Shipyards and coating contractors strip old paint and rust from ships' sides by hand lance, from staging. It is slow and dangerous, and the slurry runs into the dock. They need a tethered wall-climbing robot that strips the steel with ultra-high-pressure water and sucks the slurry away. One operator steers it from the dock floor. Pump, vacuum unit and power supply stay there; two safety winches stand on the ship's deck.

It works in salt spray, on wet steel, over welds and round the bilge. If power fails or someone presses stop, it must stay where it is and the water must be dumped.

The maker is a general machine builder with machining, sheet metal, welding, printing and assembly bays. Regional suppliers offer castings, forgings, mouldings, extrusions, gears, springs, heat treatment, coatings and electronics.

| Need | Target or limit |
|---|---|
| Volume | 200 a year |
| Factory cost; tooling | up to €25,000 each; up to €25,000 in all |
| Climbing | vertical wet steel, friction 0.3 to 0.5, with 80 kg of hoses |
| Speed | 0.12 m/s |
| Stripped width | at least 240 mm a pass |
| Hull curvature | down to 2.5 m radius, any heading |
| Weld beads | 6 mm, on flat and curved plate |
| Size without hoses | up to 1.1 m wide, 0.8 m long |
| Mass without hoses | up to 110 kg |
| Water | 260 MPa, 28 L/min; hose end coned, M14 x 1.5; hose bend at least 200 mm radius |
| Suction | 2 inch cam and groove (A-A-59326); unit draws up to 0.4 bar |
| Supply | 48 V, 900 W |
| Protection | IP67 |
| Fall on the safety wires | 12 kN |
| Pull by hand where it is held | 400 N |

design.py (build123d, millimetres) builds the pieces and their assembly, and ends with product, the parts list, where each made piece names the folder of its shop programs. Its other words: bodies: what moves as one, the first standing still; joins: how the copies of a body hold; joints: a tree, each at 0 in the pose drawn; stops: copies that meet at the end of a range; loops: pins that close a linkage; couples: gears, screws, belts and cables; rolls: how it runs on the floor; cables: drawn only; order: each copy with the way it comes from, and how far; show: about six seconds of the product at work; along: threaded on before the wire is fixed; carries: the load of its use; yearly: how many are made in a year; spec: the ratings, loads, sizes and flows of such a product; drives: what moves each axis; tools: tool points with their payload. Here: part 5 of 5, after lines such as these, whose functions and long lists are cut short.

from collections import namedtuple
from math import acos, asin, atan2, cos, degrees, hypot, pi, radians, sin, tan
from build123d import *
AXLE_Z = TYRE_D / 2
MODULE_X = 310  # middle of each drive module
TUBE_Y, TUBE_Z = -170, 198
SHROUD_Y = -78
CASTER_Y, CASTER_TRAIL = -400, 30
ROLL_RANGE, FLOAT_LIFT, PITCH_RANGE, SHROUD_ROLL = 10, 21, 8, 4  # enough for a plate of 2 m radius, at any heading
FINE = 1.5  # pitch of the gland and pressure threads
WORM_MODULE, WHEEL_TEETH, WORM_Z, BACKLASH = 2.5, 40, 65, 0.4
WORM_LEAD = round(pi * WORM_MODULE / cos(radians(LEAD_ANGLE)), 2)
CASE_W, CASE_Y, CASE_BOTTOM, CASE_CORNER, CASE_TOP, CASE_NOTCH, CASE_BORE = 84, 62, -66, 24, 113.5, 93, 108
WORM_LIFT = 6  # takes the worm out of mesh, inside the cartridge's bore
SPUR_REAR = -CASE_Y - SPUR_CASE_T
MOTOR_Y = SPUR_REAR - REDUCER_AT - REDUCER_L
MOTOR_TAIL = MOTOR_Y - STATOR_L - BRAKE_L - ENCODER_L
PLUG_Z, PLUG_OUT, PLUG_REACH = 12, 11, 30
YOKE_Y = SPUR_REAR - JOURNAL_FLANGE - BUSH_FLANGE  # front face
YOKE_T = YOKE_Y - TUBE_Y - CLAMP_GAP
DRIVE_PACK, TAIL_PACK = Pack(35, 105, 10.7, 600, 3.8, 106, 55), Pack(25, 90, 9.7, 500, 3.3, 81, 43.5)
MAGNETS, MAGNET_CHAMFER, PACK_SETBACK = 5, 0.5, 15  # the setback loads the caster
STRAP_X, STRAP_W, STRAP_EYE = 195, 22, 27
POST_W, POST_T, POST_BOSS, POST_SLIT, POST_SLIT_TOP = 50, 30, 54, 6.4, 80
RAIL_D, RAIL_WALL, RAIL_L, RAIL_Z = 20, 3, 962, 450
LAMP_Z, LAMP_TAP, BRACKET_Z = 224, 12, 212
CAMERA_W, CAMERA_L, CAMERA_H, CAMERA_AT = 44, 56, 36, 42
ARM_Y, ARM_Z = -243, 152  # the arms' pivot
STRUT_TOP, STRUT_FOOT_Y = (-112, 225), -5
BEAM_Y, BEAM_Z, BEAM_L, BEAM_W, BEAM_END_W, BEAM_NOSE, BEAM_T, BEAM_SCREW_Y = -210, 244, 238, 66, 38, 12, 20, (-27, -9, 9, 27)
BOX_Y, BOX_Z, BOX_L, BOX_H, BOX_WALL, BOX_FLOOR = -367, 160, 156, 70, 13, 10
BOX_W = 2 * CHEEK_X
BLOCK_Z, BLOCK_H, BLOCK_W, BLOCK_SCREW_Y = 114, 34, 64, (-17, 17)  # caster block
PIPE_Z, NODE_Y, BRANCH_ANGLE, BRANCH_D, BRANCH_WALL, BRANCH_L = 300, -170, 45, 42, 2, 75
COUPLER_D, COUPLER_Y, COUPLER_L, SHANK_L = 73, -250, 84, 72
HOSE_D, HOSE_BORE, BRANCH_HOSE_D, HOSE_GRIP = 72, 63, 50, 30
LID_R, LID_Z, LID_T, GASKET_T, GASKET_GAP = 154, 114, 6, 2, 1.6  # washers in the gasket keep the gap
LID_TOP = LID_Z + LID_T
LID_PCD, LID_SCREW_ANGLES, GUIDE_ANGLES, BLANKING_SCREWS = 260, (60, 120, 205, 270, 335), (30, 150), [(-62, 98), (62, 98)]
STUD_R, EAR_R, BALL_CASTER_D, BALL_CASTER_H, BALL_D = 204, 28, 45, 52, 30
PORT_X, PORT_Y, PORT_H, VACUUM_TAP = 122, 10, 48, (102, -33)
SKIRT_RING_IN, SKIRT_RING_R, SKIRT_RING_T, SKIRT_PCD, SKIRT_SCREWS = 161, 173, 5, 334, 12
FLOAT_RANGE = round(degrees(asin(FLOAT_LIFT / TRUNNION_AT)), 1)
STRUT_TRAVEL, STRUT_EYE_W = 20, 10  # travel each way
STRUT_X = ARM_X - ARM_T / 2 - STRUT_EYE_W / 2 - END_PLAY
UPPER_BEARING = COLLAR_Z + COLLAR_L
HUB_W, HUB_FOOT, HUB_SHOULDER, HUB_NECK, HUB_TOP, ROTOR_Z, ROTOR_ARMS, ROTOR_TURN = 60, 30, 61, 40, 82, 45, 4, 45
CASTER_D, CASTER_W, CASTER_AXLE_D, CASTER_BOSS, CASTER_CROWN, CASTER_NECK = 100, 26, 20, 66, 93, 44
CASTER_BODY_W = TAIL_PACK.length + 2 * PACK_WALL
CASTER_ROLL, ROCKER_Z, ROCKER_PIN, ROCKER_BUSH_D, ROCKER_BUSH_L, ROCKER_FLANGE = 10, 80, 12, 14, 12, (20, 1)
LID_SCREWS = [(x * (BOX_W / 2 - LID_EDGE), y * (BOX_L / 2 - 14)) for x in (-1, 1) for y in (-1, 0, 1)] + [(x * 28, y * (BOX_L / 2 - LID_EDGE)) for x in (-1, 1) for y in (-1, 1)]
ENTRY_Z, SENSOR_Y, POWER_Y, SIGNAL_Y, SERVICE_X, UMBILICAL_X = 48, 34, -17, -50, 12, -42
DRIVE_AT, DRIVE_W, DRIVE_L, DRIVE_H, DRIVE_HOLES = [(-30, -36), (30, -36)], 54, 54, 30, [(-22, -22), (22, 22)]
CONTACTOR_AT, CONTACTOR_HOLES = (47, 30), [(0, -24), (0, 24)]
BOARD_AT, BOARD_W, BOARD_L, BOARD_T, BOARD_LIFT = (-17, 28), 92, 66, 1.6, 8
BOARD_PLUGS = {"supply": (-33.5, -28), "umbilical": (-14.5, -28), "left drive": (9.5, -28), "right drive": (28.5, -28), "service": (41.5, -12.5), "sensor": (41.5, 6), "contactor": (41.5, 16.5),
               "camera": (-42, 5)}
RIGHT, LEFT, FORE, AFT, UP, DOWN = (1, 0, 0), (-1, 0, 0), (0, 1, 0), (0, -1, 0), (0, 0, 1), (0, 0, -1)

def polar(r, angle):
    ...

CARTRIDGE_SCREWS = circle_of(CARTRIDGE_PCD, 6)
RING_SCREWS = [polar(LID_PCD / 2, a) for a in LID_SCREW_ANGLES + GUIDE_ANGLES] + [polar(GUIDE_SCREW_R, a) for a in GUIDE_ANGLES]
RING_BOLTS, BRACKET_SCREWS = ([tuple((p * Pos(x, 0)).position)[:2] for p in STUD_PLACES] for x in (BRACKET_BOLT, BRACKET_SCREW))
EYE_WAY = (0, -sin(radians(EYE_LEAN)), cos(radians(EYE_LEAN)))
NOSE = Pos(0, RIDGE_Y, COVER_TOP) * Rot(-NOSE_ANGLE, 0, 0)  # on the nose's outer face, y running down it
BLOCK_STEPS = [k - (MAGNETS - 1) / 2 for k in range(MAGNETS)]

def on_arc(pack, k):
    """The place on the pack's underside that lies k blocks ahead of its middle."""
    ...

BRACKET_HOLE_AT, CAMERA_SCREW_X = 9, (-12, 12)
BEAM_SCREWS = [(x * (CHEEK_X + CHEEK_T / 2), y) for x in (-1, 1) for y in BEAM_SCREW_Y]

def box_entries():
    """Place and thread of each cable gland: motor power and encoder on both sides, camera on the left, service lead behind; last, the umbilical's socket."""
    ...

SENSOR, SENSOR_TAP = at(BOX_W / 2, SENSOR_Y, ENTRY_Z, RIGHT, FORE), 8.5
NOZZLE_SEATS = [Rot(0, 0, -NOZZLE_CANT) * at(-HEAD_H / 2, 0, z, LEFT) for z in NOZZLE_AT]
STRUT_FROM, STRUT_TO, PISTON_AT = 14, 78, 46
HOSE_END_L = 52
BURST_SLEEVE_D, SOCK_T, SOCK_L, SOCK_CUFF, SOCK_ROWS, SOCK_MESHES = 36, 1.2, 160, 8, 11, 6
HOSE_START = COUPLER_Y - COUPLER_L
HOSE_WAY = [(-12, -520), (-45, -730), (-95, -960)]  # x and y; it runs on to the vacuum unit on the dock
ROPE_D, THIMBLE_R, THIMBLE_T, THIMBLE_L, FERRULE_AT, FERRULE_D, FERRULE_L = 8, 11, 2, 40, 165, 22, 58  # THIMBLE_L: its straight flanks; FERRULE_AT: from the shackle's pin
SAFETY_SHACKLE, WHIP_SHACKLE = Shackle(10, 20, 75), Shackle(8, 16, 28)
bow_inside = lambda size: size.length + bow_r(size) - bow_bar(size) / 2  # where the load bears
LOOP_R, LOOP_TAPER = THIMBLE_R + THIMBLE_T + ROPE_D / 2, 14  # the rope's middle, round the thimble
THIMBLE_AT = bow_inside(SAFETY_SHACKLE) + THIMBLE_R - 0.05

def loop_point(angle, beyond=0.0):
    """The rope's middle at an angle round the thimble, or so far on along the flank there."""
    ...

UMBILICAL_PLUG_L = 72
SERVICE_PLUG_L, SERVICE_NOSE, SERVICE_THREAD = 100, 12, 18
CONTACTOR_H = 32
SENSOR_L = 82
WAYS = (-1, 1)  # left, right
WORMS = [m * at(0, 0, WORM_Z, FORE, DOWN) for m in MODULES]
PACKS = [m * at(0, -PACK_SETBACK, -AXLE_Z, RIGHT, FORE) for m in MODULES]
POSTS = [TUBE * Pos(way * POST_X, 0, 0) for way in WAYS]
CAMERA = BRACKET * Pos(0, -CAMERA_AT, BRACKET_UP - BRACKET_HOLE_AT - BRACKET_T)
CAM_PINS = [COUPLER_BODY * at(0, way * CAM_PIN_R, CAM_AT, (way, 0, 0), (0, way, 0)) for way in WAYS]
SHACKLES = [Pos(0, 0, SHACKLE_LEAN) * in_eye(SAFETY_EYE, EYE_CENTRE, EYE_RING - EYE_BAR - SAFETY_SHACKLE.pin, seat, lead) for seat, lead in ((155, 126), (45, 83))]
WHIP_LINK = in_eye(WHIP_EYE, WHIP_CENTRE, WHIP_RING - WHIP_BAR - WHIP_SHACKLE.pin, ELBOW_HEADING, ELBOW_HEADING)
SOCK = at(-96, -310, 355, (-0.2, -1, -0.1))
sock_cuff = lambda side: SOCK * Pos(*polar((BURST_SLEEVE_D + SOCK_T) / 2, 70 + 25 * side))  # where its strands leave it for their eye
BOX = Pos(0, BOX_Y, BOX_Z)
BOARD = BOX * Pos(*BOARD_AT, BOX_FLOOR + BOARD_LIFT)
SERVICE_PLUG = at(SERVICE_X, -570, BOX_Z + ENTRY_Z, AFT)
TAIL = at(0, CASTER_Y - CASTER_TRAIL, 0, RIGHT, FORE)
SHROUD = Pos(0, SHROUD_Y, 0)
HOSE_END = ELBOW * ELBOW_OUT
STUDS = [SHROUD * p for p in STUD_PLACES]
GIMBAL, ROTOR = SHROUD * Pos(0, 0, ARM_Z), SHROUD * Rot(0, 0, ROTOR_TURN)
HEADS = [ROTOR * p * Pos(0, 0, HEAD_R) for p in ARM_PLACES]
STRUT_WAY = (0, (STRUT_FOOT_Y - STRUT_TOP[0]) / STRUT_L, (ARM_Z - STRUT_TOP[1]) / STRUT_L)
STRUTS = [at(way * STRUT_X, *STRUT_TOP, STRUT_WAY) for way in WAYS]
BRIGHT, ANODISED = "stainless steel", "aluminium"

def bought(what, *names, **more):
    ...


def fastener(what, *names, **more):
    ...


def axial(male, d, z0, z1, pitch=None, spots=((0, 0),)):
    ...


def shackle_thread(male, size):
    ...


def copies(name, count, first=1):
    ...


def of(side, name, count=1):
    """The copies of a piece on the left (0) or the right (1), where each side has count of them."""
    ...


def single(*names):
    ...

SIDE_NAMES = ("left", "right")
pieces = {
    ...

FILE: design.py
    **bought("spiral PVC suction hose, 63 bore", "Suction hose", finish="#86d9a0 plastic", material="PVC"),
    **bought("wire-wound polyurethane suction hose, 42 bore", "Left branch hose", "Right branch hose", finish="#d2a48c plastic", material="TPU", flexible=True, tube=BRANCH_HOSE_D),
    **fastener("T-bolt hose clamp 68 to 73", "Bolt clamp"),
    **fastener("heavy hose clamp 68 to 73", "Band clamp"),
    **fastener("worm-drive hose clamp 40 to 60", "Port clamp", "Branch clamp"),
    # rigging
    **fastener("eye bolt M8 x 55", "Lifting eye", threads=axial(True, 8, -20, -55)),
    **fastener("eye bolt DIN 580 M16", "Safety eye", threads=axial(True, 16, 0, -27)),
    **fastener("eye bolt DIN 580 M12", "Whip eye", threads=axial(True, 12, 0, -20.5)),
    **fastener("long D shackle bow, 10 mm pin, breaks at 47 kN", "Shackle", threads=shackle_thread(False, SAFETY_SHACKLE)),
    **fastener("shackle pin M10", "Shackle pin", threads=shackle_thread(True, SAFETY_SHACKLE)),
    **fastener("D shackle bow, 8 mm pin", "Whip shackle", threads=shackle_thread(False, WHIP_SHACKLE)),
    **fastener("shackle pin M8", "Whip shackle pin", threads=shackle_thread(True, WHIP_SHACKLE)),
    **fastener("heavy thimble for 8 mm wire rope", "Thimble"),
    **bought("swaged copper ferrule for 8 mm wire rope, 28 long, under a shrink sleeve", "Wire ferrule", finish="#3c3c40 plastic", grams=45),
    **bought("rubber cable clip for a 40 mm tube", "Cable strap", finish="black rubber", material="rubber EPDM"),
    **bought("ribbed tube plug 40", "Tube plug", finish="light grey plastic", material="LDPE", flexible=True),
    **bought("ribbed tube plug 20", "Rail plug", finish="light grey plastic", material="LDPE", flexible=True),
    # electrics
    **bought("compact servo drive 48 V, 10 A rated, 20 A peak, CANopen, with safe torque off", "Servo drive", finish="#2b4a8b plastic", grams=150),
    **bought("DC contactor 48 V 50 A, coil 24 V 3 W", "Contactor", finish="black plastic", grams=110),
    **bought("GLAND M16", "Large gland", finish="nickel"),
    **bought("GLAND M12", "Small gland", finish="nickel"),
    **bought("M23 hybrid socket, 4 x 28 A (two a pole) and 10 signals, IP67", "Umbilical socket", finish="nickel", grams=60, threads=axial(True, 20, 0, -9, FINE) + axial(True, 23, 10, 22, 1)),
    **bought("M23 hybrid plug, 4 x 28 A (two a pole) and 10 signals, IP67", "Umbilical plug", finish="nickel", grams=130, threads=axial(False, 23, 10, 22, 1)),
    **bought("keyed service plug, 8 pole, IP67", "Service plug", finish="#12b886 plastic", grams=40, threads=axial(True, SERVICE_THREAD, SERVICE_PLUG_L - SERVICE_NOSE, SERVICE_PLUG_L, 1)),
    **bought("keyed bridging cap, 8 pole, IP67", "Service cap", finish="#12b886 plastic", grams=10, threads=axial(False, SERVICE_THREAD, SERVICE_PLUG_L - SERVICE_NOSE + 1, SERVICE_PLUG_L, 1)),
    **bought("vacuum sensor 0 to -100 kPa, 24 V, IP67", "Vacuum sensor", finish="#8a8d8a paint", grams=180),
    **bought("ORING 18x2", "Sensor O-ring", material="rubber NBR"),
    **bought("O-ring of 2.4 mm cord, 530 long", "Box O-ring", finish="black rubber", material="rubber NBR"),
    **fastener("push-in tube fitting M5, 6 mm", "Tube nipple", threads=axial(True, 5, 0, -4)),
    **bought("LED dome lamp 24 V 3 W, IP67", "Dome lamp", finish="#dbe8f0 plastic", grams=60, threads=axial(True, 6, 0, -10)),
    **bought("inspection camera 24 V 2 W, IP68", "Camera", finish="black paint", grams=160, threads=axial(False, 4, 0, -8, spots=[(x, 0) for x in CAMERA_SCREW_X])),
    **bought("hexagon spacer M3 x 8, male and female", "Board post", finish="brass", material="brass C360", threads=axial(True, 3, 0, -5) + axial(False, 3, BOARD_LIFT, 2)),
    # screws, pins and washers, all A4 stainless; cap screws are class 80, and every screw is set with threadlocker
    **fastener("ISO4762 M3x6", "Board screw"),
    **fastener("ISO4762 M3x8", "Floor screw"),
    **fastener("ISO4762 M4x12", "Motor screw", "Sensor screw"),
    **fastener("ISO4762 M5x12", "Spider screw", "Head screw"),
    **fastener("ISO4762 M5x14", "Swivel screw"),
    **fastener("ISO4762 M5x16", "Worm cap screw", "Housing screw"),
    **fastener("ISO4762 M5x20", "Box screw"),
    **fastener("ISO4762 M6x16", "Trunnion block screw"),
    **fastener("ISO4762 M6x20", "Tie screw"),
    **fastener("ISO4762 M6x25", "Gimbal stop"),
    **fastener("ISO4762 M6x35", "Beam screw", "Outer bracket screw"),
    **fastener("ISO4762 M6x40", "Spur case screw"),
    **fastener("ISO4762 M6x50", "Journal screw"),
    **fastener("ISO4762 M8x16", "Caster screw"),
    **fastener("ISO4762 M8x20", "Cheek screw"),
    **fastener("ISO4762 M8x25", "Block screw"),
    **fastener("ISO4762 M8x30", "Post screw"),
    **fastener("ISO4762 M8x45", "Yoke screw"),
    **fastener("ISO4762 M10x40", "Saddle foot screw"),
    **fastener("ISO4762 M10x55", "Saddle screw"),
    **fastener("ISO7380 M4x8", "Camera screw", "Shell screw", "Caster shell screw", "Nose screw"),
    **fastener("ISO7380 M4x10", "Box lid screw"),
    **fastener("ISO7380 M5x10", "Gear screw", "Cover screw", "Blanking screw"),
    **fastener("ISO7380 M5x12", "Bracket screw", "Skirt screw"),
    **fastener("ISO7380 M5x14", "Lid screw"),
    **fastener("ISO7380 M5x20", "Cap screw"),
    **fastener("ISO7380 M5x25", "Guide screw", "Inner bracket screw"),
    **fastener("ISO7380 M5x30", "Rail screw"),
    **fastener("ISO7380 M6x16", "Pack screw"),
    **fastener("ISO7380 M8x20", "Stem screw"),
    **fastener("ISO10642 M4x16", "Cartridge screw"),
    **fastener("ISO10642 M5x25", "Reducer screw"),
    **fastener("shoulder screw ISO 7379 10 x 16, M8", "Pivot screw", "Gimbal screw", threads=axial(True, 8, 0, -13)),
    **fastener("shoulder screw ISO 7379 10 x 12, M8", "Trunnion screw", threads=axial(True, 8, 0, -13)),
    **fastener("shoulder screw ISO 7379 12 x 80, M10", "Rocker pin", threads=axial(True, 10, 0, -16)),
    **fastener("ROD M10x120", "Height stud"),
    **fastener("ISO4032 M10", "Stud nut"),
    **fastener("ISO7040 M8", "Eye nut"),
    **fastener("ISO7040 M10", "Rocker nut"),
    **fastener("self-clinching nut M4 for 1.5 mm sheet", "Clinch nut", threads=axial(False, 4, 1.4, -2)),
    **fastener("ISO2338 4x12", "Spur dowel"),
    **fastener("ISO2338 6x28", "Pitch stop"),
    **fastener("ISO2338 8x16", "Yoke key"),
    **fastener("ISO2338 12x32", "Roll stop"),
    **fastener("clevis pin 8 x 37 with groove", "Strut top pin"),
    **fastener("clevis pin 8 x 24 with groove", "Strut foot pin"),
    **fastener("DIN6799 6", "Top clip", "Foot clip", flexible=True),
    **fastener("spacer sleeve 8.2 x 14 x 11", "Strut spacer"),
    **fastener("spacer sleeve 6.4 x 12 x 11", "Stop sleeve"),
    **fastener("ISO7089 M6", "Gasket washer"),
    **fastener("washer 5.3 x 20 x 1.5", "Gear washer"),
    **fastener("washer 8.4 x 26 x 2", "Caster washer"),
    **fastener("washer 8.4 x 32 x 4", "Stem washer"),
}


def side_bodies(s):
    name, own = SIDE_NAMES[s], lambda *sets: [c for n, k in sets for c in of(s, n, k)]
    return {
        f"{name} module": own(("Gear case", 1), ("Drain plug", 1), ("Cap shim", 2), ("Worm shim", 1), ("Worm cartridge", 1), ("Cartridge screw", len(CARTRIDGE_SCREWS)), ("Pack potting", 1),
                              ("Bearing cap", 2), ("Cap O-ring", 2), ("Axle seal", 2), ("Axle bearing cup", 2), ("Magnet cheek", 2), ("Cap screw", 16), ("Worm bearing cup", 2),
                              ("Worm cap", 1), ("Worm cap O-ring", 1), ("Worm cap screw", 4), ("Spur case", 1), ("Spur dowel", 2), ("Spur case screw", 2), ("Journal", 1), ("Journal screw", 4),
                              ("Reducer case", 1), ("Reducer screw", 4), ("Motor stator", 1), ("Motor brake", 1), ("Motor encoder", 1), ("Motor screw", 4), ("Motor plug", 2),
                              ("Retaining ring", 1), ("Magnet yoke", 1), ("Magnet", MAGNETS), ("Magnet shell", 1), ("Shell screw", 4), ("Pack screw", 8), ("Cover", 1), ("Cover screw", 3),
                              ("Clinch nut", 4), ("Nose screw", 4)) + (single("Right nose plate") if s else single("Left nose plate", "Nose grommet")),
        f"{name} axle": own(("Axle", 1), ("Axle key", 1), ("Worm wheel", 1), ("Axle bearing cone", 2), ("Wheel", 2), ("Tyre", 2), ("Locking sleeve", 2)),
        f"{name} worm": own(("Worm", 1), ("Worm bearing cone", 2), ("Gear key", 1), ("Spur gear", 1)) + [of(s, n, 2)[0] for n in ("Gear washer", "Gear screw")],
        f"{name} pinion": own(("Reducer output", 1), ("Pinion", 1)) + [of(s, n, 2)[1] for n in ("Gear washer", "Gear screw")],
        f"{name} motor rotor": own(("Motor rotor", 1), ("Reducer sun", 1)),
        f"{name} strut": of(s, "Strut cylinder"),
        f"{name} strut rod": of(s, "Strut rod"),
        f"{name} caster wheel": of(s, "Caster wheel"),
    }


bodies = {
    "frame": single("Cross tube"),
    **side_bodies(0),
    **side_bodies(1),
    "caster stem": single("Caster stem", "Stem spacer", "Stem washer", "Stem screw") + copies("Stem bearing inner", 2) + copies("Rocker bush", 2),
    "caster": single("Caster body", "Rocker pin", "Rocker nut", "Tail potting", "Caster shell", "Caster axle") + copies("Tail magnet", MAGNETS)
    + copies("Caster shell screw", 4) + copies("Caster washer", 2) + copies("Caster screw", 2),
    "arms": single("Arm tie") + [c for n in ("Shroud arm", "Tie screw", "Pivot screw", "Trunnion bush", "Strut foot pin", "Foot clip") for c in copies(n, 2)],
    "gimbal": single("Gimbal ring") + [c for n in ("Trunnion screw", "Pitch stop", "Gimbal screw", "Gimbal stop", "Stop sleeve") for c in copies(n, 2)],
    "shroud": single("Shroud rim", "Shroud wall", "Top ring", "Lid gasket", "Shroud lid", "Tube nipple", "Relief valve", "Valve nut", "Skirt", "Swivel body", "Brake ring",
                     "Spindle bearing outer", "Seal housing", "Pressure seal", "Backup disc", "Gland nut", "Inlet riser", "Inlet elbow", "Hose end")
    + [c for n, k in (("Port spigot", 2), ("Lid screw", len(LID_SCREW_ANGLES)), ("Blanking screw", 2), ("Lid guide", 2), ("Guide screw", 4), ("Stud bracket", 3), ("Outer bracket screw", 3),
                      ("Inner bracket screw", 3), ("Ball caster", 3), ("Height stud", 3), ("Stud nut", 9), ("Skirt screw", SKIRT_SCREWS), ("Swivel screw", 6),
                      ("Skirt ring", 2), ("Gasket washer", len(RING_SCREWS + RING_BOLTS)), ("Spindle seal", 2), ("Thrust bearing outer", 2),
                      ("Housing screw", 6), ("Trunnion block", 2), ("Trunnion block screw", 4), ("Gimbal bush", 2)) for c in copies(n, k)],
    "jet rotor": single("Spindle", "Spindle bearing inner", "Brake magnet", "Rotor hub", "Hub seal", "Rotor spider") + copies("Thrust bearing inner", 2) + copies("Spider screw", 4)
    + copies("Rotor arm", ROTOR_ARMS) + copies("Nozzle head", ROTOR_ARMS) + copies("Nozzle", 2 * ROTOR_ARMS) + copies("Head screw", 2 * ROTOR_ARMS),
    "service plug": single("Service plug", "Service cap"),
    "whip sock": single("Whip sock"),
    **{f"shroud ball {k + 1}": [ball] for k, ball in enumerate(copies("Caster ball", len(STUDS)))},
}


def paired(a, b, how):
    """Joins each of the copies a to its share of the copies b."""
    return [[x, b[k * len(b) // len(a)], how] for k, x in enumerate(a)]


joins = [
    # TIG welds
    *paired(copies("Tube flange", 2), single("Cross tube"), "weld"),
    *paired(single("Shroud rim", "Top ring"), single("Shroud wall"), "weld"),
    *paired(copies("Port spigot", 2), single("Shroud lid"), "weld"),
    *paired(copies("Y branch", 2) + single("Y outlet"), single("Y plate"), "weld"),
    ["Y branch-1", "Y branch-2", "weld"],
    # bearings, seals, bushes and dowels
    *paired(copies("Axle bearing cup", 4), copies("Bearing cap", 4), "press"),
    *paired(copies("Axle seal", 4), copies("Bearing cap", 4), "press"),
    *paired(copies("Axle bearing cone", 4), copies("Axle", 2), "press"),
    *paired(copies("Worm bearing cone", 4), copies("Worm", 2), "press"),
    *paired(copies("Spur dowel", 4), copies("Gear case", 2), "press"),
    *paired(copies("Roll bush", 4), copies("Roll yoke", 2), "press"),
    *paired(copies("Roll stop", 2), copies("Roll yoke", 2), "press"),
    *paired(copies("Yoke key", 2), copies("Yoke cap", 2), "press"),
    *paired(copies("Stem bearing outer", 2), single("Caster block"), "press"),
    *paired(copies("Rocker bush", 2), single("Caster stem"), "press"),
    *paired(copies("Thrust bearing inner", 2) + single("Spindle bearing inner"), single("Spindle"), "press"),
    *paired(copies("Pivot bush", 2), copies("Frame cheek", 2), "press"),
    *paired(copies("Trunnion bush", 2), copies("Shroud arm", 2), "press"),
    *paired(copies("Gimbal bush", 2), copies("Trunnion block", 2), "press"),
    *paired(copies("Pitch stop", 2), single("Gimbal ring"), "press"),
    *paired(copies("Clinch nut", 8), copies("Cover", 2), "press"),  # self-clinched: the sheet flows into an undercut behind the knurl
    *paired(copies("Reducer sun", 2), copies("Motor rotor", 2), "press"),  # keyed, and clamped by the reducer's own collar
    *paired(copies("Thrust bearing outer", 2) + single("Brake ring", "Spindle bearing outer"), single("Swivel body"), "press"),
    *paired(copies("Tube plug", 2), single("Cross tube"), "press"),
    *paired(copies("Rail plug", 2), single("Rail"), "press"),
    *paired(copies("Motor plug", 4), copies("Motor encoder", 2), "press"),  # pushed in until its own latch locks
    *paired(copies("Spindle seal", 2), single("Swivel body", "Seal housing"), "press"),
    ["Caster axle-1", "Caster body-1", "press"],
    ["Nose grommet-1", "Left nose plate-1", "snap"],
    # bonded
    *paired(copies("Tyre", 4), copies("Wheel", 4), "overmould"),
    *paired(copies("Magnet", 2 * MAGNETS), copies("Magnet yoke", 2), "glue"),
    *paired(copies("Tail magnet", MAGNETS), single("Caster body"), "glue"),
    *paired(copies("Pack potting", 2) + single("Tail potting"), copies("Magnet yoke", 2) + single("Caster body"), "glue"),
    *paired(copies("Pack potting", 2) + single("Tail potting"), copies("Magnet shell", 2) + single("Caster shell"), "glue"),
    ["Brake magnet-1", "Spindle-1", "glue"],
    # rigging
    *paired(copies("Thimble", 2), copies("Shackle", 2), "linked"),
    *paired(copies("Shackle", 2), single("Safety eye"), "linked"),
    # clamped
    *paired(copies("Locking sleeve", 4), copies("Axle", 2), "clamp"),
    *paired(copies("Locking sleeve", 4), copies("Wheel", 4), "clamp"),
    *paired(copies("Roll yoke", 2) + copies("Yoke cap", 2) + single("Left post", "Right post"), single("Cross tube"), "clamp"),
    *paired(copies("Cable strap", 2), single("Cross tube"), "clamp"),  # stretched rubber, which grips by its own spring
    *paired(single("Saddle", "Saddle cap"), single("Y outlet"), "clamp"),
    ["Hose coupler-1", "Y outlet-1", "clamp"],  # its two cam arms pull the outlet onto the gasket and stop past centre
    # hoses: stretched over their spigots, then clamped; they are drawn at their stretched bore
    ["Hose coupler-1", "Suction hose-1", "press"],
    *paired(single("Bolt clamp", "Band clamp"), single("Suction hose"), "clamp"),
    *paired(copies("Y branch", 2), single("Left branch hose", "Right branch hose"), "press"),
    *paired(copies("Branch clamp", 2), single("Left branch hose", "Right branch hose"), "clamp"),
    *paired(copies("Port clamp", 2), single("Left branch hose", "Right branch hose"), "clamp"),  # these ends are fast on the port spigots, and go with the shroud
]


def hinge(name, on, moves, point, axis, **more):
    return {"name": name, "type": "hinge", "on": on, "moves": moves, "at": list(point), "axis": list(axis), **more}


def side_joints(s):
    n, x = SIDE_NAMES[s], WAYS[s] * MODULE_X
    return [
        hinge(f"{n} roll", "frame", f"{n} module", (x, YOKE_Y - YOKE_T / 2, AXLE_Z), FORE, range=[-ROLL_RANGE, ROLL_RANGE], holds_by="load"),
        hinge(f"{n} drive", f"{n} module", f"{n} axle", (x, 0, AXLE_Z), LEFT),
        hinge(f"{n} worm", f"{n} module", f"{n} worm", (x, 0, AXLE_Z + WORM_Z), FORE),
        hinge(f"{n} pinion", f"{n} module", f"{n} pinion", (x, SPUR_REAR, AXLE_Z), FORE),
        hinge(f"{n} motor", f"{n} module", f"{n} motor rotor", (x, MOTOR_Y, AXLE_Z), FORE),
        hinge(f"{n} strut", "frame", f"{n} strut", (WAYS[s] * STRUT_X, *STRUT_TOP), RIGHT),
        {"name": f"{n} strut stroke", "type": "slide", "on": f"{n} strut", "moves": f"{n} strut rod", "at": list((STRUTS[s] * Pos(0, 0, PISTON_AT)).position), "axis": list(STRUT_WAY),
         "range": [-STRUT_TRAVEL, STRUT_TRAVEL]},
        hinge(f"{n} caster wheel", "caster", f"{n} caster wheel", (WAYS[s] * (CASTER_BODY_W + CASTER_W) / 2, CASTER_Y - CASTER_TRAIL, CASTER_D / 2), LEFT),
    ]


# Roll, float and pitch are passive: magnets and gas struts press modules and shroud onto the hull, and its curve sets them.
# On a flat plate the shroud stands on its ball casters; it only drops below them where the hull is hollow.
joints = [
    hinge("caster swivel", "frame", "caster stem", (0, CASTER_Y, BLOCK_Z + BLOCK_H / 2), UP),
    hinge("caster roll", "caster stem", "caster", (0, CASTER_Y, ROCKER_Z), FORE, range=[-CASTER_ROLL, CASTER_ROLL], holds_by="load"),
    hinge("shroud float", "frame", "arms", (0, ARM_Y, ARM_Z), RIGHT, range=[-FLOAT_RANGE, FLOAT_RANGE], holds_by="load"),
    hinge("shroud pitch", "arms", "gimbal", GIMBAL.position, RIGHT, range=[-PITCH_RANGE, PITCH_RANGE], holds_by="load"),
    hinge("shroud roll", "gimbal", "shroud", GIMBAL.position, FORE, range=[-SHROUD_ROLL, SHROUD_ROLL], holds_by="load"),
    hinge("jet rotor", "shroud", "jet rotor", (0, SHROUD_Y, UPPER_BEARING), UP),  # turned by the thrust of its own jets
    *[hinge(f"shroud ball {k + 1}", "shroud", f"shroud ball {k + 1}", (s * Pos(0, 0, BALL_D / 2)).position, LEFT) for k, s in enumerate(STUDS)],  # it rolls every way
    {"name": "service lead", "type": "ball", "on": "frame", "moves": "service plug", "at": list(SERVICE_PLUG.position), "axis": list(AFT), "slack": True},  # the plug dangles
    {"name": "whip check", "type": "ball", "on": "frame", "moves": "whip sock", "at": list(sock_cuff(1).position), "axis": list(SOCK.z_axis.direction), "slack": True},  # the sock hangs on its wire eye, and sways with the hose
    *side_joints(0),
    *side_joints(1),
]

stops = [{"joint": joint, "at": way * end, "between": pair} for way in WAYS for joint, end, pair in (
    ("left roll", ROLL_RANGE, ["Journal-1", "Roll stop-1"]),
    ("right roll", ROLL_RANGE, ["Journal-2", "Roll stop-2"]),
    ("caster roll", CASTER_ROLL, ["Caster stem-1", "Caster body-1"]),
    ("shroud float", FLOAT_RANGE, ["Tie screw-1", "Frame cheek-1"]),
    ("shroud pitch", PITCH_RANGE, ["Pitch stop-1", "Shroud arm-1"]),
    ("shroud roll", SHROUD_ROLL, ["Gimbal stop-1" if way > 0 else "Gimbal stop-2", "Shroud lid-1"]))]

couples = [c for s, n in enumerate(SIDE_NAMES) for c in (
    {"follows": f"{n} worm", "drive": f"{n} drive", "ratio": -WHEEL_TEETH, "between": of(s, "Worm") + of(s, "Worm wheel")},
    {"follows": f"{n} pinion", "drive": f"{n} worm", "ratio": -1, "between": of(s, "Pinion") + of(s, "Spur gear")},
    {"follows": f"{n} motor", "drive": f"{n} pinion", "ratio": 8, "between": of(s, "Reducer sun") + of(s, "Reducer output"), "unit": True})]

# 1.27 N m x 8 x 40 at 45 % efficiency is 180 N m; the drives allow twice that for short. 3,000 rpm gives 56 degrees a second, 0.12 m/s.
# Climbing with 80 kg of hose takes about 145 N m a side, and turning on the wall about 230, for which the controller halves the speed.
drives = [{"joint": f"{n} drive", "by": of(s, "Motor stator") + of(s, "Motor rotor"), "rated": 180, "peak": 360, "speed": 56, "brake": True} for s, n in enumerate(SIDE_NAMES)]


def put(names, way, travel=40, **more):
    return {"put": names if isinstance(names, list) else [names], "from": list(way), "travel": travel, **more}


def first(name):
    return {"put": [name]}


def group(name, *steps):
    return {"group": name, "steps": list(steps)}


def each(names, ways, travel=40):
    return [put(n, w, travel) for n, w in zip(names, ways)]


def both(name, count=1, travel=40, inward=False):
    """The left copies from the left and the right ones from the right."""
    return [put(of(s, name, count), (WAYS[s] * (-1 if inward else 1), 0, 0), travel) for s in (0, 1)]


def way_of(place, axis=UP):
    return [round(v, 4) for v in (Location((0, 0, 0), place.orientation) * Pos(*axis)).position]


def pack_steps(place, pack, magnets, resin, skid, screws):
    """Pole blocks first, then the blocks between them, each wound home along its pocket in a brass screw jig, which holds it against both push and pull; then resin and shell."""
    blocks = [put(m, way_of(place * on_arc(pack, k), AFT), 60) for m, k in zip(magnets, BLOCK_STEPS)]
    return [*blocks[::2], *blocks[1::2], {"put": [resin], "in_place": "poured"}, put(skid, DOWN, 50), put(screws[:2], AFT, 15), put(screws[2:], FORE, 15)]

def module_steps(s):
    n, one, pair = SIDE_NAMES[s], lambda name: of(s, name)[0], lambda name: of(s, name, 2)
    flanks, flank = (LEFT, RIGHT), lambda name, k, count=1: copies(name, count, (2 * s + k) * count + 1)
    bearing = lambda name, k: flank(f"{name} bearing cone", k) + flank(f"{name} bearing cup", k)
    close = lambda k: [put(f"@{n} cap {k + 1}", flanks[k], 110), put(flank("Magnet cheek", k), flanks[k], 60), put(flank("Cap screw", k, 8), flanks[k])]
    gear = lambda k, way: [put(c, way) for c in (one(("Spur gear", "Pinion")[k]), pair("Gear washer")[k], pair("Gear screw")[k])]
    return [
        group(f"{n} worm set", first(one("Worm")), *each(pair("Worm bearing cone"), (AFT, FORE), 50)),
        group(f"{n} cartridge", first(one("Worm cartridge")), put(pair("Worm bearing cup")[0], FORE, 20)),
        group(f"{n} worm cap", first(one("Worm cap")), put(one("Worm shim"), AFT, 15), put(one("Worm cap O-ring"), AFT, 15)),
        group(f"{n} axle set", first(one("Axle")), put(one("Axle key"), UP, 15), put(one("Worm wheel"), RIGHT, 120), put(bearing("Axle", 0), LEFT, 80), put(bearing("Axle", 1), RIGHT, 80)),
        *[group(f"{n} cap {k + 1}", first(flank("Bearing cap", k)[0]), put(flank("Axle seal", k), flanks[1 - k]),
                put(flank("Cap shim", k), flanks[1 - k], 20), put(flank("Cap O-ring", k), flanks[1 - k], 20)) for k in (0, 1)],
        group(f"{n} gear motor", first(one("Journal")), put([one(f"Reducer {p}") for p in ("case", "output", "sun")], AFT, 110), put(of(s, "Reducer screw", 4), FORE), *gear(1, FORE),
              put([one(f"Motor {p}") for p in ("stator", "rotor", "brake", "encoder")], AFT), put(of(s, "Motor screw", 4), AFT, 120)),
        group(f"{n} yoke", first(one("Roll yoke")), *each(pair("Roll bush"), (FORE, AFT)), put(one("Roll stop"), FORE, 30)),
        group(f"{n} yoke cap", first(one("Yoke cap")), put(one("Yoke key"), AFT, 20)),
        group(f"{n} magnet pack", first(one("Magnet yoke")), *pack_steps(PACKS[s], DRIVE_PACK, of(s, "Magnet", MAGNETS), one("Pack potting"), one("Magnet shell"), of(s, "Shell screw", 4))),
        *[group(f"{n} wheel {k + 1}", first(flank("Wheel", k)[0]), put(flank("Tyre", k), flanks[k], 60)) for k in (0, 1)],
        group(f"{n} cover", first(one("Cover")), put(of(s, "Clinch nut", 4), way_of(NOSE, DOWN), 10), put(("Left nose plate-1", "Right nose plate-1")[s], way_of(NOSE), 10),
              put(of(s, "Nose screw", 4) + ([] if s else single("Nose grommet")), way_of(NOSE), 15)),
        group(f"{n} module", first(one("Gear case")), put(f"@{n} axle set", RIGHT, 140), *close(0), *close(1),
              {"put": [f"@{n} worm set"], "path": [[0, -2 * WORM_LEAD, 0], [0, 0, WORM_LIFT], [0, -2 * CASE_Y, 0]], "lead": WORM_LEAD, "at": list(WORMS[s].position)},
              put(one("Gear key"), DOWN, 10), put(f"@{n} cartridge", AFT, 50), put(of(s, "Cartridge screw", len(CARTRIDGE_SCREWS)), AFT, 25),
              put(pair("Worm bearing cup")[1], FORE, 25), put(f"@{n} worm cap", FORE, 20), put(of(s, "Worm cap screw", 4) + of(s, "Drain plug"), FORE, 25),
              *gear(0, AFT), put(pair("Spur dowel"), AFT, 15), put(one("Spur case"), AFT), put(pair("Spur case screw"), AFT, 50),
              put(f"@{n} gear motor", AFT), put(of(s, "Journal screw", 4), AFT, 60), put(f"@{n} yoke", AFT, 200), put(one("Retaining ring"), AFT, 140),
              put(f"@{n} magnet pack", DOWN, 80), *[put(flank("Pack screw", k, 4), flanks[k], 20) for k in (0, 1)],
              put(f"@{n} cover", UP, 110), put(of(s, "Cover screw", 3), UP, 20),
              *[step for k in (0, 1) for step in (put(f"@{n} wheel {k + 1}", flanks[k]), put(flank("Locking sleeve", k), flanks[k], 50))]),
    ]


def mount_module(s):
    n = SIDE_NAMES[s]
    return [put(f"@{n} module", FORE, 150), put(f"@{n} yoke cap", AFT), put(of(s, "Yoke screw", 4), AFT, 50), put(of(s, "Motor plug", 2), AFT, 15)]


order = [
    group("cross tube", first("Cross tube-1"), *both("Tube flange", travel=420)),
    *[group(f"{n} cheek", first(f"Frame cheek-{s + 1}"), put(of(s, "Pivot bush"), (-WAYS[s], 0, 0), 15)) for s, n in enumerate(SIDE_NAMES)],
    *[group(f"{n} arm", first(f"Shroud arm-{s + 1}"), put(of(s, "Trunnion bush"), (-WAYS[s], 0, 0), 15)) for s, n in enumerate(SIDE_NAMES)],
    *[group(f"trunnion {s + 1}", first(f"Trunnion block-{s + 1}"), put(of(s, "Gimbal bush"), (0, -WAYS[s], 0), 15)) for s in (0, 1)],
    group("gimbal", first("Gimbal ring-1"), put(copies("Stop sleeve", 2), DOWN, 20), put(copies("Gimbal stop", 2), DOWN, 30), *both("Pitch stop", travel=25),
          *each(["@trunnion 1", "@trunnion 2"], (AFT, FORE), 15), *each(copies("Gimbal screw", 2), (AFT, FORE)),
          *each(["@left arm", "@right arm"], (LEFT, RIGHT), 20), *both("Trunnion screw", travel=30)),
    group("stem", first("Caster stem-1"), *each(copies("Rocker bush", 2), (AFT, FORE), 20)),
    group("caster", first("Caster body-1"), put("Caster axle-1", RIGHT, 135),
          *pack_steps(TAIL, TAIL_PACK, copies("Tail magnet", MAGNETS), "Tail potting-1", "Caster shell-1", copies("Caster shell screw", 4)),
          *both("Caster wheel"), *both("Caster washer"), *both("Caster screw"), put("@stem", UP), put("Rocker pin-1", AFT, 100), put("Rocker nut-1", FORE, 20)),
    group("tail wheel", first("Caster block-1"), put(["Stem bearing inner-1", "Stem bearing outer-1"], DOWN, 20), put("Stem spacer-1", UP, 30),
          put(["Stem bearing inner-2", "Stem bearing outer-2"], UP, 20), put("@caster", DOWN, 50), put("Stem washer-1", UP, 10), put("Stem screw-1", UP, 30)),
    group("sensor", first("Vacuum sensor-1"), put("Sensor O-ring-1", LEFT, 10)),
    group("electrics", first("Tail box-1"), put(copies("Servo drive", 2) + single("Contactor"), UP, 70), put(copies("Floor screw", 6), UP, 70), put(copies("Board post", 4), UP, 70),
          put("Interface board-1", UP, 70), put(copies("Board screw", 4), UP, 70),
          *[put(c, way_of(place), 15) for c, (place, _) in zip(copies("Large gland", 3) + copies("Small gland", 3) + single("Umbilical socket"), box_entries())],
          put("@sensor", RIGHT, 15), put(copies("Sensor screw", 4), RIGHT, 20), put("Box O-ring-1", UP, 10), put("Box lid-1", UP, 10), put(copies("Box lid screw", len(LID_SCREWS)), UP, 20)),
    group("shroud pan", first("Shroud rim-1"), put("Shroud wall-1", UP, 20), put("Top ring-1", UP, 20)),
    group("welded lid", first("Shroud lid-1"), put(copies("Port spigot", 2), UP, 20), put("Relief valve-1", UP, 20), put("Valve nut-1", DOWN, 15)),
    group("spindle set", first("Spindle-1"), *[put([f"Thrust bearing inner-{k}", f"Thrust bearing outer-{k}"], DOWN, 70) for k in (2, 1)], put("Brake magnet-1", UP, 70), put("Brake ring-1", UP, 70),
          put(single("Spindle bearing inner", "Spindle bearing outer"), UP, 60)),
    group("seal set", first("Seal housing-1"), *[put(c, DOWN) for c in ("Pressure seal-1", "Backup disc-1", "Gland nut-1", "Spindle seal-2")]),
    group("swivel", first("Swivel body-1"), put("Spindle seal-1", UP, 75), put("@spindle set", UP, 105), put("@seal set", UP, 50), put(copies("Housing screw", 6), UP, 25)),
    group("rotor", first("Rotor hub-1"), put("Hub seal-1", UP, 30),
          *[step for k, h in enumerate(HEADS) for step in (put(f"Rotor arm-{k + 1}", way_of(h), 30), put(f"Nozzle head-{k + 1}", way_of(h), 30), put(copies("Nozzle", 2, 2 * k + 1), way_of(h * NOZZLE_SEATS[0]), 15))],
          put("Rotor spider-1", UP, 30), put(copies("Spider screw", 4) + copies("Head screw", 2 * ROTOR_ARMS), UP, 30)),
    group("shroud", first("@shroud pan"), put("Skirt-1", DOWN, 15), *each(copies("Skirt ring", 2), (FORE, AFT), 190), put(copies("Skirt screw", SKIRT_SCREWS), UP, 20), put("Lid gasket-1", UP, 10),
          put(copies("Gasket washer", len(RING_SCREWS + RING_BOLTS)), UP, 10),
          put("@welded lid", UP, 20), put(copies("Lid screw", len(LID_SCREW_ANGLES)) + copies("Blanking screw", 2) + single("Tube nipple"), UP, 20), put(copies("Lid guide", 2), UP, 100), put(copies("Guide screw", 4), UP, 30),
          *[put(f"@ball caster {k + 1}", UP, 130) for k in range(3)], put(copies("Outer bracket screw", 3) + copies("Inner bracket screw", 3), UP, 40),
          put("@swivel", UP, 70), put(copies("Swivel screw", 6), UP, 25),
          put("@rotor", DOWN, 110)),
    group("hose beam", first("Beam-1"), put("Saddle-1", UP, 10), put(copies("Saddle foot screw", 4), DOWN, 45)),
    group("Y-junction", first("Y plate-1"), put("Y outlet-1", AFT, 20), *[put(f"Y branch-{s + 1}", way_of(Rot(0, 0, -WAYS[s] * BRANCH_ANGLE), FORE), 20) for s in (0, 1)]),
    group("coupler", first("Hose coupler-1"), put("Coupler gasket-1", FORE, 60), put("@Y-junction", FORE, 60),  # the levers close last
          *[step for k, p in enumerate(CAM_PINS) for step in (put(f"Cam arm-{k + 1}", way_of(p, RIGHT), 15), put(f"Cam pin-{k + 1}", way_of(p), 25))]),
    *[group(f"wire end {k}", first(f"Shackle-{k}"), {"put": [f"Thimble-{k}"], "along": f"Shackle-{k}"}) for k in (1, 2)],
    *module_steps(0),
    *module_steps(1),
    first("@cross tube"),
    *[put(f"@{n} cheek", (WAYS[s], 0, 0), 420) for s, n in enumerate(SIDE_NAMES)], *both("Cheek screw", 4, 25),
    put("@tail wheel", DOWN, 60), *both("Block screw", 2, 30),
    put("@electrics", UP, 100), *both("Box screw", 2, 25),
    put("@gimbal", DOWN, 60), *both("Pivot screw"), put("Arm tie-1", DOWN), *both("Tie screw"),
    put("@shroud", DOWN, 200), put(copies("Trunnion block screw", 4), DOWN, 100),
    *[put(of(s, "Strut cylinder") + of(s, "Strut rod"), UP, 90) for s in (0, 1)], put(copies("Strut spacer", 2), UP), *both("Strut top pin"), *both("Strut foot pin", travel=26),
    put(copies("Top clip", 2), DOWN, 10), put(copies("Foot clip", 2), UP, 10),
    put("@hose beam", UP, 20), put(copies("Beam screw", len(BEAM_SCREWS)), UP), put("@coupler", UP), put("Saddle cap-1", UP), put(copies("Saddle screw", 4), UP, 90),
    put("Safety eye-1", FORE, 30), put("Whip eye-1", LEFT, 25), put("Inlet riser-1", UP, 30), put("Inlet elbow-1", UP, 25), put("Hose end-1", way_of(HOSE_END), 20),
    *both("Cable strap", travel=310), put(copies("Lifting eye", 4), EYE_WAY, 60), put(copies("Eye nut", 4), [-v for v in EYE_WAY], 20),
    *mount_module(0), *mount_module(1),
    put("Left post-1", LEFT, 60), put("Right post-1", RIGHT, 60), put(copies("Post screw", 4), FORE), *both("Tube plug", travel=20),
    put("Dome lamp-1", FORE, 15), put("Camera bracket-1", AFT, 10), put(copies("Bracket screw", 2), AFT, 15), put("Camera-1", DOWN, 20), put(copies("Camera screw", 2), UP, 15),
    put("Rail-1", UP, 15), put(copies("Rail screw", 4), UP), *both("Rail plug", travel=15),
    put(copies("Port clamp", 2), UP, 20), *[put(f"Branch clamp-{s + 1}", way_of(Rot(0, 0, -WAYS[s] * BRANCH_ANGLE), FORE), 20) for s in (0, 1)],
    {"put": single("Left branch hose", "Right branch hose"), "in_place": "threaded"},  # bent by hand, and pushed onto both spigots
    put("Bolt clamp-1", AFT, 80), put("Band clamp-1", AFT), put("Suction hose-1", AFT, 80),
    put("Umbilical plug-1", AFT, 20), put("Service plug-1", AFT, 10), put("Service cap-1", AFT, 15),
    *[step for k, s in enumerate(SHACKLES) for step in (put(f"@wire end {k + 1}", way_of(s, RIGHT)), put(f"Shackle pin-{k + 1}", UP, 45), put(f"Wire ferrule-{k + 1}", way_of(s, RIGHT), 10))],
    put("Whip sock-1", way_of(SOCK), 10), put("Whip shackle-1", way_of(WHIP_LINK, RIGHT)), put("Whip shackle pin-1", UP),
]
order[:0] = [group(f"ball caster {k + 1}", {"put": [f"Ball caster-{k + 1}", f"Caster ball-{k + 1}"]}, put(f"Height stud-{k + 1}", UP, 20), put(f"Stud nut-{3 * k + 1}", UP, 120),
                   put(f"Stud nut-{3 * k + 2}", UP, 50), put(f"Stud bracket-{k + 1}", UP), put(f"Stud nut-{3 * k + 3}", UP, 30)) for k in range(3)]


def run(d, finish, *points):
    """A cable through (body, point, direction); a body that is left out is the frame."""
    return {"d": d, "finish": finish, "through": [[p[0] if len(p) == 3 else "frame", [round(v, 1) for v in p[-2]], [round(v, 3) for v in Vector(p[-1]).normalized()]] for p in points]}


def spot(place, x, y, z):
    return tuple((place * Pos(x, y, z)).position)


def safety_wire(place):
    """From its dead end in the ferrule, round the thimble and away to the deck."""
    ends = (90 - LOOP_TAPER, 270 + LOOP_TAPER)
    straight = lambda x, side: (spot(place, x, side * ROPE_D / 2, 0), way_of(place, (-side, 0, 0)))
    eye = [(spot(place * Pos(THIMBLE_AT, 0), *loop_point(a, on)), way_of(place, (*polar(1, a + 90), 0))) for a, on in ((ends[0], -THIMBLE_L), *[(a, 0) for a in (ends[0], 130, 180, 230, ends[1])], (ends[1], THIMBLE_L))]
    return run(ROPE_D, BRIGHT, straight(FERRULE_AT + FERRULE_L, 1), straight(FERRULE_AT, 1), *eye, straight(FERRULE_AT, -1), straight(FERRULE_AT + FERRULE_L, -1), straight(700, -1))


def seizing(place, start, *loop):
    """The spare length of the thin wire with which an eye is seized: from the ferrule, through places (x, y, heading), to the thimble's point."""
    point = loop_point(270 + LOOP_TAPER, THIMBLE_L)
    turns = [(spot(place, x, y, 0), way_of(place, (*polar(1, heading), 0))) for x, y, heading in ((start, -FERRULE_D / 2, -90), *loop)]
    return run(2.5, BRIGHT, *turns, (spot(place, THIMBLE_AT + point.X, point.Y, ROPE_D / 2 + THIMBLE_T), way_of(place, FORE)))


def sock_eye(side):
    """One half of the eye into which the whip sock's strands are laid up: from its shackle to its cuff."""
    bow = [(spot(WHIP_LINK, bow_inside(WHIP_SHACKLE) + 10 + x, y, 0), way_of(WHIP_LINK, (-side * y, side * x, 0))) for x, y in (polar(12, 180 + side * a) for a in (0, 90))]
    return run(4, BRIGHT, *bow, ("whip sock", tuple(sock_cuff(side).position), way_of(SOCK)))


BLACK, GREY, RED = "black rubber", "#9a9c9e plastic", "red plastic"
GLAND_Z, GLAND_IN, GLAND_OUT, TERMINAL_TOP = BOX_Z + ENTRY_Z, BOX_W / 2 - BOX_WALL, BOX_W / 2 + 25, BOX_Z + BOX_FLOOR + DRIVE_H + 13
LOFT_Z, TETHER_END = BOX_Z + BOX_H - 5, HOSE_WAY[-1][1]  # the wires in the box cross at LOFT_Z


def motor_cables(s):
    """Power with the brake's pair, and the encoder's, from a servo drive to its motor's two plugs."""
    way, module = WAYS[s], f"{SIDE_NAMES[s]} module"
    p = lambda x, y, z, dx=1, dy=0, dz=0: ((way * x, y, z), (way * dx, dy, dz))
    gland = lambda y, terminal: [p(DRIVE_AT[1][0] + 18 + way * terminal, BOX_Y + y, GLAND_Z), p(GLAND_OUT, BOX_Y + y, GLAND_Z)]
    plug = lambda z: (module, *p(MODULE_X - PLUG_REACH, MOTOR_TAIL - PLUG_OUT, AXLE_Z + z))
    strap = [p(STRAP_X + k * STRAP_W / 2, TUBE_Y - STRAP_EYE, TUBE_Z) for k in WAYS]
    spare = [p(142 + x, TUBE_Y + y, TUBE_Z + 28 - k / 2, -y, x, 0) for k, (x, y) in enumerate(polar(32, 45 * k) for k in range(7))] if s else []  # the right one's slack lies coiled on the tube
    return [run(8, BLACK, *gland(POWER_Y, -4), p(150, -388, 170, 0.4, 0, -1), p(190, -350, 108, 0.5, 1, -0.2), plug(-PLUG_Z)),
            run(6, GREY, *gland(SIGNAL_Y, 4), p(185, -345, 232, 0, 1, 0), p(150, -240, 205, -0.2, 1, -0.2), *spare, *strap, p(232, -225, 185, 0.1, -1, -0.6), p(240, -275, 146, 0.4, -1, -0.5), plug(PLUG_Z))]


def on_board(name):
    return spot(BOARD, *BOARD_PLUGS[name], BOARD_T)


def on_drive(s, x, y):
    return (DRIVE_AT[s][0] + x, BOX_Y + DRIVE_AT[s][1] + y, TERMINAL_TOP)


def on_contactor(x, y, z=CONTACTOR_H):
    return spot(BOX, CONTACTOR_AT[0] + x, CONTACTOR_AT[1] + y, BOX_FLOOR + z)


def jumper(d, finish, start, end, leaves=UP, arrives=DOWN):
    """A wire that arches under the box's lid."""
    across = Vector(end[0] - start[0], end[1] - start[1], 0)
    over = [((start[0] + k * across.X, start[1] + k * across.Y, LOFT_Z), across) for k in ((0.5,) if across.length < 50 else (0.25, 0.75))]
    return run(d, finish, (start, leaves), *over, (end, arrives))


def from_socket(d, finish, x, z, end):
    """A wire from a pin of the umbilical's socket, over the left drive."""
    pin = lambda y, up: spot(BOX, UMBILICAL_X + x, y - BOX_L / 2, ENTRY_Z + z + up)
    wire = jumper(d, finish, pin(18, 9), end, (0, 1, 0.7))
    return {**wire, "through": run(d, finish, (pin(2, 0), FORE), (pin(9, 1), (0, 1, 0.5)))["through"] + wire["through"]}


def lashing():
    """Hangs the hoses from the rail: twice round the rail, down to the bundle and three times round it; its end lies back over the turns."""
    rail = [((-106 - k, TUBE_Y + y, RAIL_Z + z), (-1, -z, y)) for k, (y, z) in enumerate(polar(RAIL_D / 2 + 3, 180 + 45 * k) for k in range(15))]
    turn = [(-39, 42, a) for a in (90, 45, 0, -45, -90)] + [(-131, 28, a) for a in (-100, -140, 180, 140, 100)]  # round the suction hose, then round the pressure hose
    wraps = [((x + r * c, -690 - 1.2 * k, PIPE_Z + r * s), (s, -0.05, -c)) for k, (x, r, a) in enumerate(turn * 3) for c, s in [polar(1, a)]]
    tail = [((x, y, PIPE_Z + z), (*polar(1, heading), 0)) for x, y, z, heading in ((-80, -730, 44, 0), (-45, -706, 49, 90), (-75, -686, 52, 180), (-135, -730, 40, 200), (-185, -742, 30, 185))]
    return run(5, "#c9b79c plastic", *rail, ((-159, -480, 395), (0, -1, -0.2)), ((-135, -640, 356), (0.6, -1, -0.2)), *wraps, *tail)


# Supply rails
#   48 V, 20 A (40 A peak): isolated supply on the dock, umbilical (2 x 6 mm2), socket, contactor, both servo drives. Fused at the dock.
#   48 V, 1 A: from the socket, ahead of the contactor, to the interface board and its 2 A fuse.
#   24 V, 1.2 A: the board's step-down converter; for both brakes (0.3 A each), the contactor's coil, camera, lamp and vacuum sensor.
#   3.3 V, 0.1 A: the board's second converter; for the controller, the CAN transceiver and the tilt sensor.
# Loads and inputs
#   Left and right motor: its own servo drive (10 A, 20 A peak), by the 8 mm cable (4 x 1.5 mm2) and the lower motor plug.
#   Left and right brake: a low-side switch each on the board, by the drive's lead and a pair in the 8 mm cable. Spring-applied.
#   Left and right encoder: the feedback input of its servo drive, by the 6 mm cable and the upper motor plug.
#   Vacuum sensor: an analogue input of the board, by a lead through the box's wall. Camera and lamp: the board's camera plug, by the 10 mm cable; video goes up its own 6 mm cable.
#   Stop buttons: two loops, one on the plus side and one on the return, run through the umbilical and then through the service plug, each to a force-guided relay on the board.
#     In series, the relays feed the contactor's coil, both brakes and the drives' torque-off inputs: either loop, open, cuts the drives, and a short between the loops drops both.
#   Hand control box: eight cores, for CAN, 24 V and both loops. It plugs in on the dock's panel or at the service plug, and the bridging cap goes on the other; so its stop button and the panel's own always act.
#   Water permit: two separate dry channels in the umbilical, each through an 8.2 kilohm resistor, both stop relays and a third, which the controller drops when vacuum, tilt or CAN fails.
#     The pump's safety relay keeps the dump valve shut only while it reads 8.2 kilohms on both: a break, a short in a channel or one between them dumps the water.
#     The controller reads a break contact of all three relays, and doesn't start again if one has stuck.
#   CAN: from the umbilical and the service plug to the board's transceiver and on to both drives.
cables = [
    *[safety_wire(s) for s in SHACKLES],
    seizing(SHACKLES[0], FERRULE_AT + FERRULE_L - 2, (200, -40, 180), (160, -36, 160)),
    seizing(SHACKLES[1], FERRULE_AT + 1, (185, -55, -70), (182, -88, 180), (160, -55, 115)),
    lashing(),
    # pressure hose, in its burst sleeve from the swage on; the sock hangs free on its eye, so the hose takes the shroud's float over 0.5 m
    run(BURST_SLEEVE_D, "#efe8e6 plastic", ("shroud", spot(HOSE_END, 0, 0, HOSE_END_L), way_of(HOSE_END)), *[("whip sock", spot(SOCK, 0, 0, z), way_of(SOCK)) for z in (0, SOCK_L)],
        ((-131, -730, 305), (0, -1, -0.05)), ((-168, TETHER_END, 290), (-0.26, -1, 0))),
    *[sock_eye(side) for side in WAYS],
    # umbilical
    run(16, "#e6cfd2 plastic", ((UMBILICAL_X, BOX_Y - BOX_L / 2 - UMBILICAL_PLUG_L, GLAND_Z), AFT), ((-84, -620, 250), (-0.25, -1, 0.6)), ((-94, -730, 296), (-0.12, -1, 0.1)),
        ((-141, TETHER_END, 300), (-0.26, -1, 0))),
    *motor_cables(0),
    *motor_cables(1),
    # camera and lamp
    run(10, BLACK, (spot(CAMERA, 9, -CAMERA_L / 2 - 16, -CAMERA_H / 2), AFT), ((-395, -366, 340), (0.7, -0.7, -0.7)), ((-300, -412, 272), (1, 0, -0.5)), ((-183, -349, 215), (1, 0.5, -0.2)),
        ((-GLAND_OUT, BOX_Y + SENSOR_Y, GLAND_Z), RIGHT), ((-GLAND_IN, BOX_Y + SENSOR_Y, GLAND_Z), RIGHT)),
    run(3, BLACK, ((-GLAND_IN - 4, BOX_Y + SENSOR_Y, GLAND_Z), RIGHT), ((-GLAND_IN, BOX_Y + SENSOR_Y, GLAND_Z), RIGHT), ((on_board("camera")[0], BOX_Y + SENSOR_Y, GLAND_Z - 12), DOWN), (on_board("camera"), DOWN)),
    run(6, BLACK, (spot(CAMERA, -9, -CAMERA_L / 2 - 16, -CAMERA_H / 2), AFT), ((-434, -400, 365), (0.4, -1, -0.2)), ((-266, -589, 330), (1, -0.85, -0.15)), ((-147, -700, 318), (0.2, -1, 0)),
        ((-165, TETHER_END, 312), (-0.26, -1, 0))),
    run(3, BLACK, (spot(POSTS[0], 21, POST_T / 2 + 3.5, LAMP_Z - 11), (1, 0, -0.5)), (spot(POSTS[0], 36, 0, LAMP_Z - 22), AFT), (spot(CAMERA, CAMERA_W / 2 + 14, 2, -CAMERA_H / 2), AFT),
        (spot(CAMERA, CAMERA_W / 2, -12, -CAMERA_H / 2), LEFT)),
    # vacuum tube and service lead
    run(6, "#dfe6ea plastic", ("shroud", spot(SHROUD, *VACUUM_TAP, LID_TOP + 16), UP), ((116, -135, 166), (0.5, -1, 0.1)), ((158, -205, 170), (0.3, -1, 0.2)), ((148, -268, 202), (-0.4, -1, 0.3)),
        (spot(BOX * SENSOR, 29, 0, SENSOR_L - 22), AFT)),
    run(6, "#f0701e plastic", ((SERVICE_X, BOX_Y - BOX_L / 2 + BOX_WALL, GLAND_Z), AFT), *[("service plug", spot(SERVICE_PLUG, 0, 0, z), AFT) for z in (0, SERVICE_PLUG_L)]),
    # inside the tail box
    from_socket(4, RED, 3.5, 1, on_contactor(0, -10)),
    *[from_socket(2.5, BLACK, -1.5 + 3 * s, 0, on_drive(s, -14, 19)) for s in (0, 1)],
    from_socket(2, RED, -4, 1, on_board("supply")),
    from_socket(2.5, GREY, -0.5, 3, on_board("umbilical")),
    *[jumper(3, RED, on_contactor(4 * s - 2, 10), on_drive(s, -6, 19)) for s in (0, 1)],
    *[jumper(3, GREY, on_board(f"{n} drive"), on_drive(s, -4, -19)) for s, n in enumerate(SIDE_NAMES)],
    jumper(2.5, GREY, on_board("contactor"), on_contactor(10, 0, CONTACTOR_H - 6)),
    run(3, GREY, (on_board("sensor"), UP), (spot(BOX, 36, SENSOR_Y, ENTRY_Z), RIGHT), (spot(BOX, BOX_W / 2, SENSOR_Y, ENTRY_Z), RIGHT)),
    jumper(3, "#f0701e plastic", (SERVICE_X, BOX_Y - BOX_L / 2 + BOX_WALL, GLAND_Z), on_board("service"), leaves=(-0.3, 0.3, 1)),
]

show = [
    {"move": {"roll": 300, "jet rotor": 1080}, "seconds": 2.5, "steady": True},
    {"move": {"roll": 420, "jet rotor": 1530, "shroud float": 4.5, "shroud pitch": -3, "shroud roll": 2}, "seconds": 1, "steady": True},
    {"move": {"roll": 540, "jet rotor": 1980, "shroud float": 0, "shroud pitch": 0, "shroud roll": 0}, "seconds": 1, "steady": True},
    {"move": {"roll": 440, "jet rotor": 2430, "caster swivel": 180}, "seconds": 1, "steady": True},
    {"move": {"roll": 140, "jet rotor": 3510}, "seconds": 2.5, "steady": True},
]

product = {
    "name": "Hull cleaning wall-climbing robot",
    "yearly": 200,
    "pieces": pieces,
    "bodies": bodies,
    "joins": joins,
    "joints": joints,
    "stops": stops,
    "loops": [{"between": [f"{n} strut rod", "arms"], "at": [WAYS[s] * STRUT_X, STRUT_FOOT_Y, ARM_Z], "axis": list(RIGHT)} for s, n in enumerate(SIDE_NAMES)],
    "couples": couples,
    "drives": drives,
    "rolls": {"along": list(FORE), "wheels": [[f"{n} drive", *of(s, "Tyre", 2)] for s, n in enumerate(SIDE_NAMES)] + [[f"{n} caster wheel", *of(s, "Caster wheel")] for s, n in enumerate(SIDE_NAMES)]
              + [[f"shroud ball {k + 1}", ball] for k, ball in enumerate(copies("Caster ball", len(STUDS)))]},
    "tools": [{"on": "Saddle-1", "at": [0, BEAM_Y, PIPE_Z], "payload_kg": 80}],  # the payload is the hoses, on their saddle; the tool itself is the jet rotor
    "carries": [{"on": ["Saddle-1"], "newtons": 800, "way": list(AFT)}],  # the hoses hang from it
    "cables": cables,
    "order": order,
    "show": show,
    "spec": {
        "grams": 85000,
        "volts": 48,
        "watts": 900,
        "ip": 67,
        "loads": [{"joint": f"{n} drive", "newton_metres": 180} for n in SIDE_NAMES] + [{"in": c, "bar": 2600} for c in single("Seal housing", "Spindle", "Rotor hub", "Nozzle head")]
        + [{"on": "Safety eye-1", "newtons": 12000, "way": list(FORE)}, {"on": "Rail-1", "newtons": 400, "way": list(AFT)}],  # robot and hoses caught after 0.3 m of slack; a hand's full pull
        "flows": [{"of": "water", "bar": 2600, "in": list(spot(HOSE_END, 0, 0, HOSE_END_L - 3)), "out": list(spot(HEADS[0] * NOZZLE_SEATS[0], 0, 0, 6)), "bore": 1.5},  # up to the orifice
                  {"of": "air", "bar": 0.4, "in": [PORT_X, SHROUD_Y + PORT_Y, LID_Z + 5], "out": [0, HOSE_START - SHANK_L + 5, PIPE_Z], "bore": 30}],  # suction
    },
}
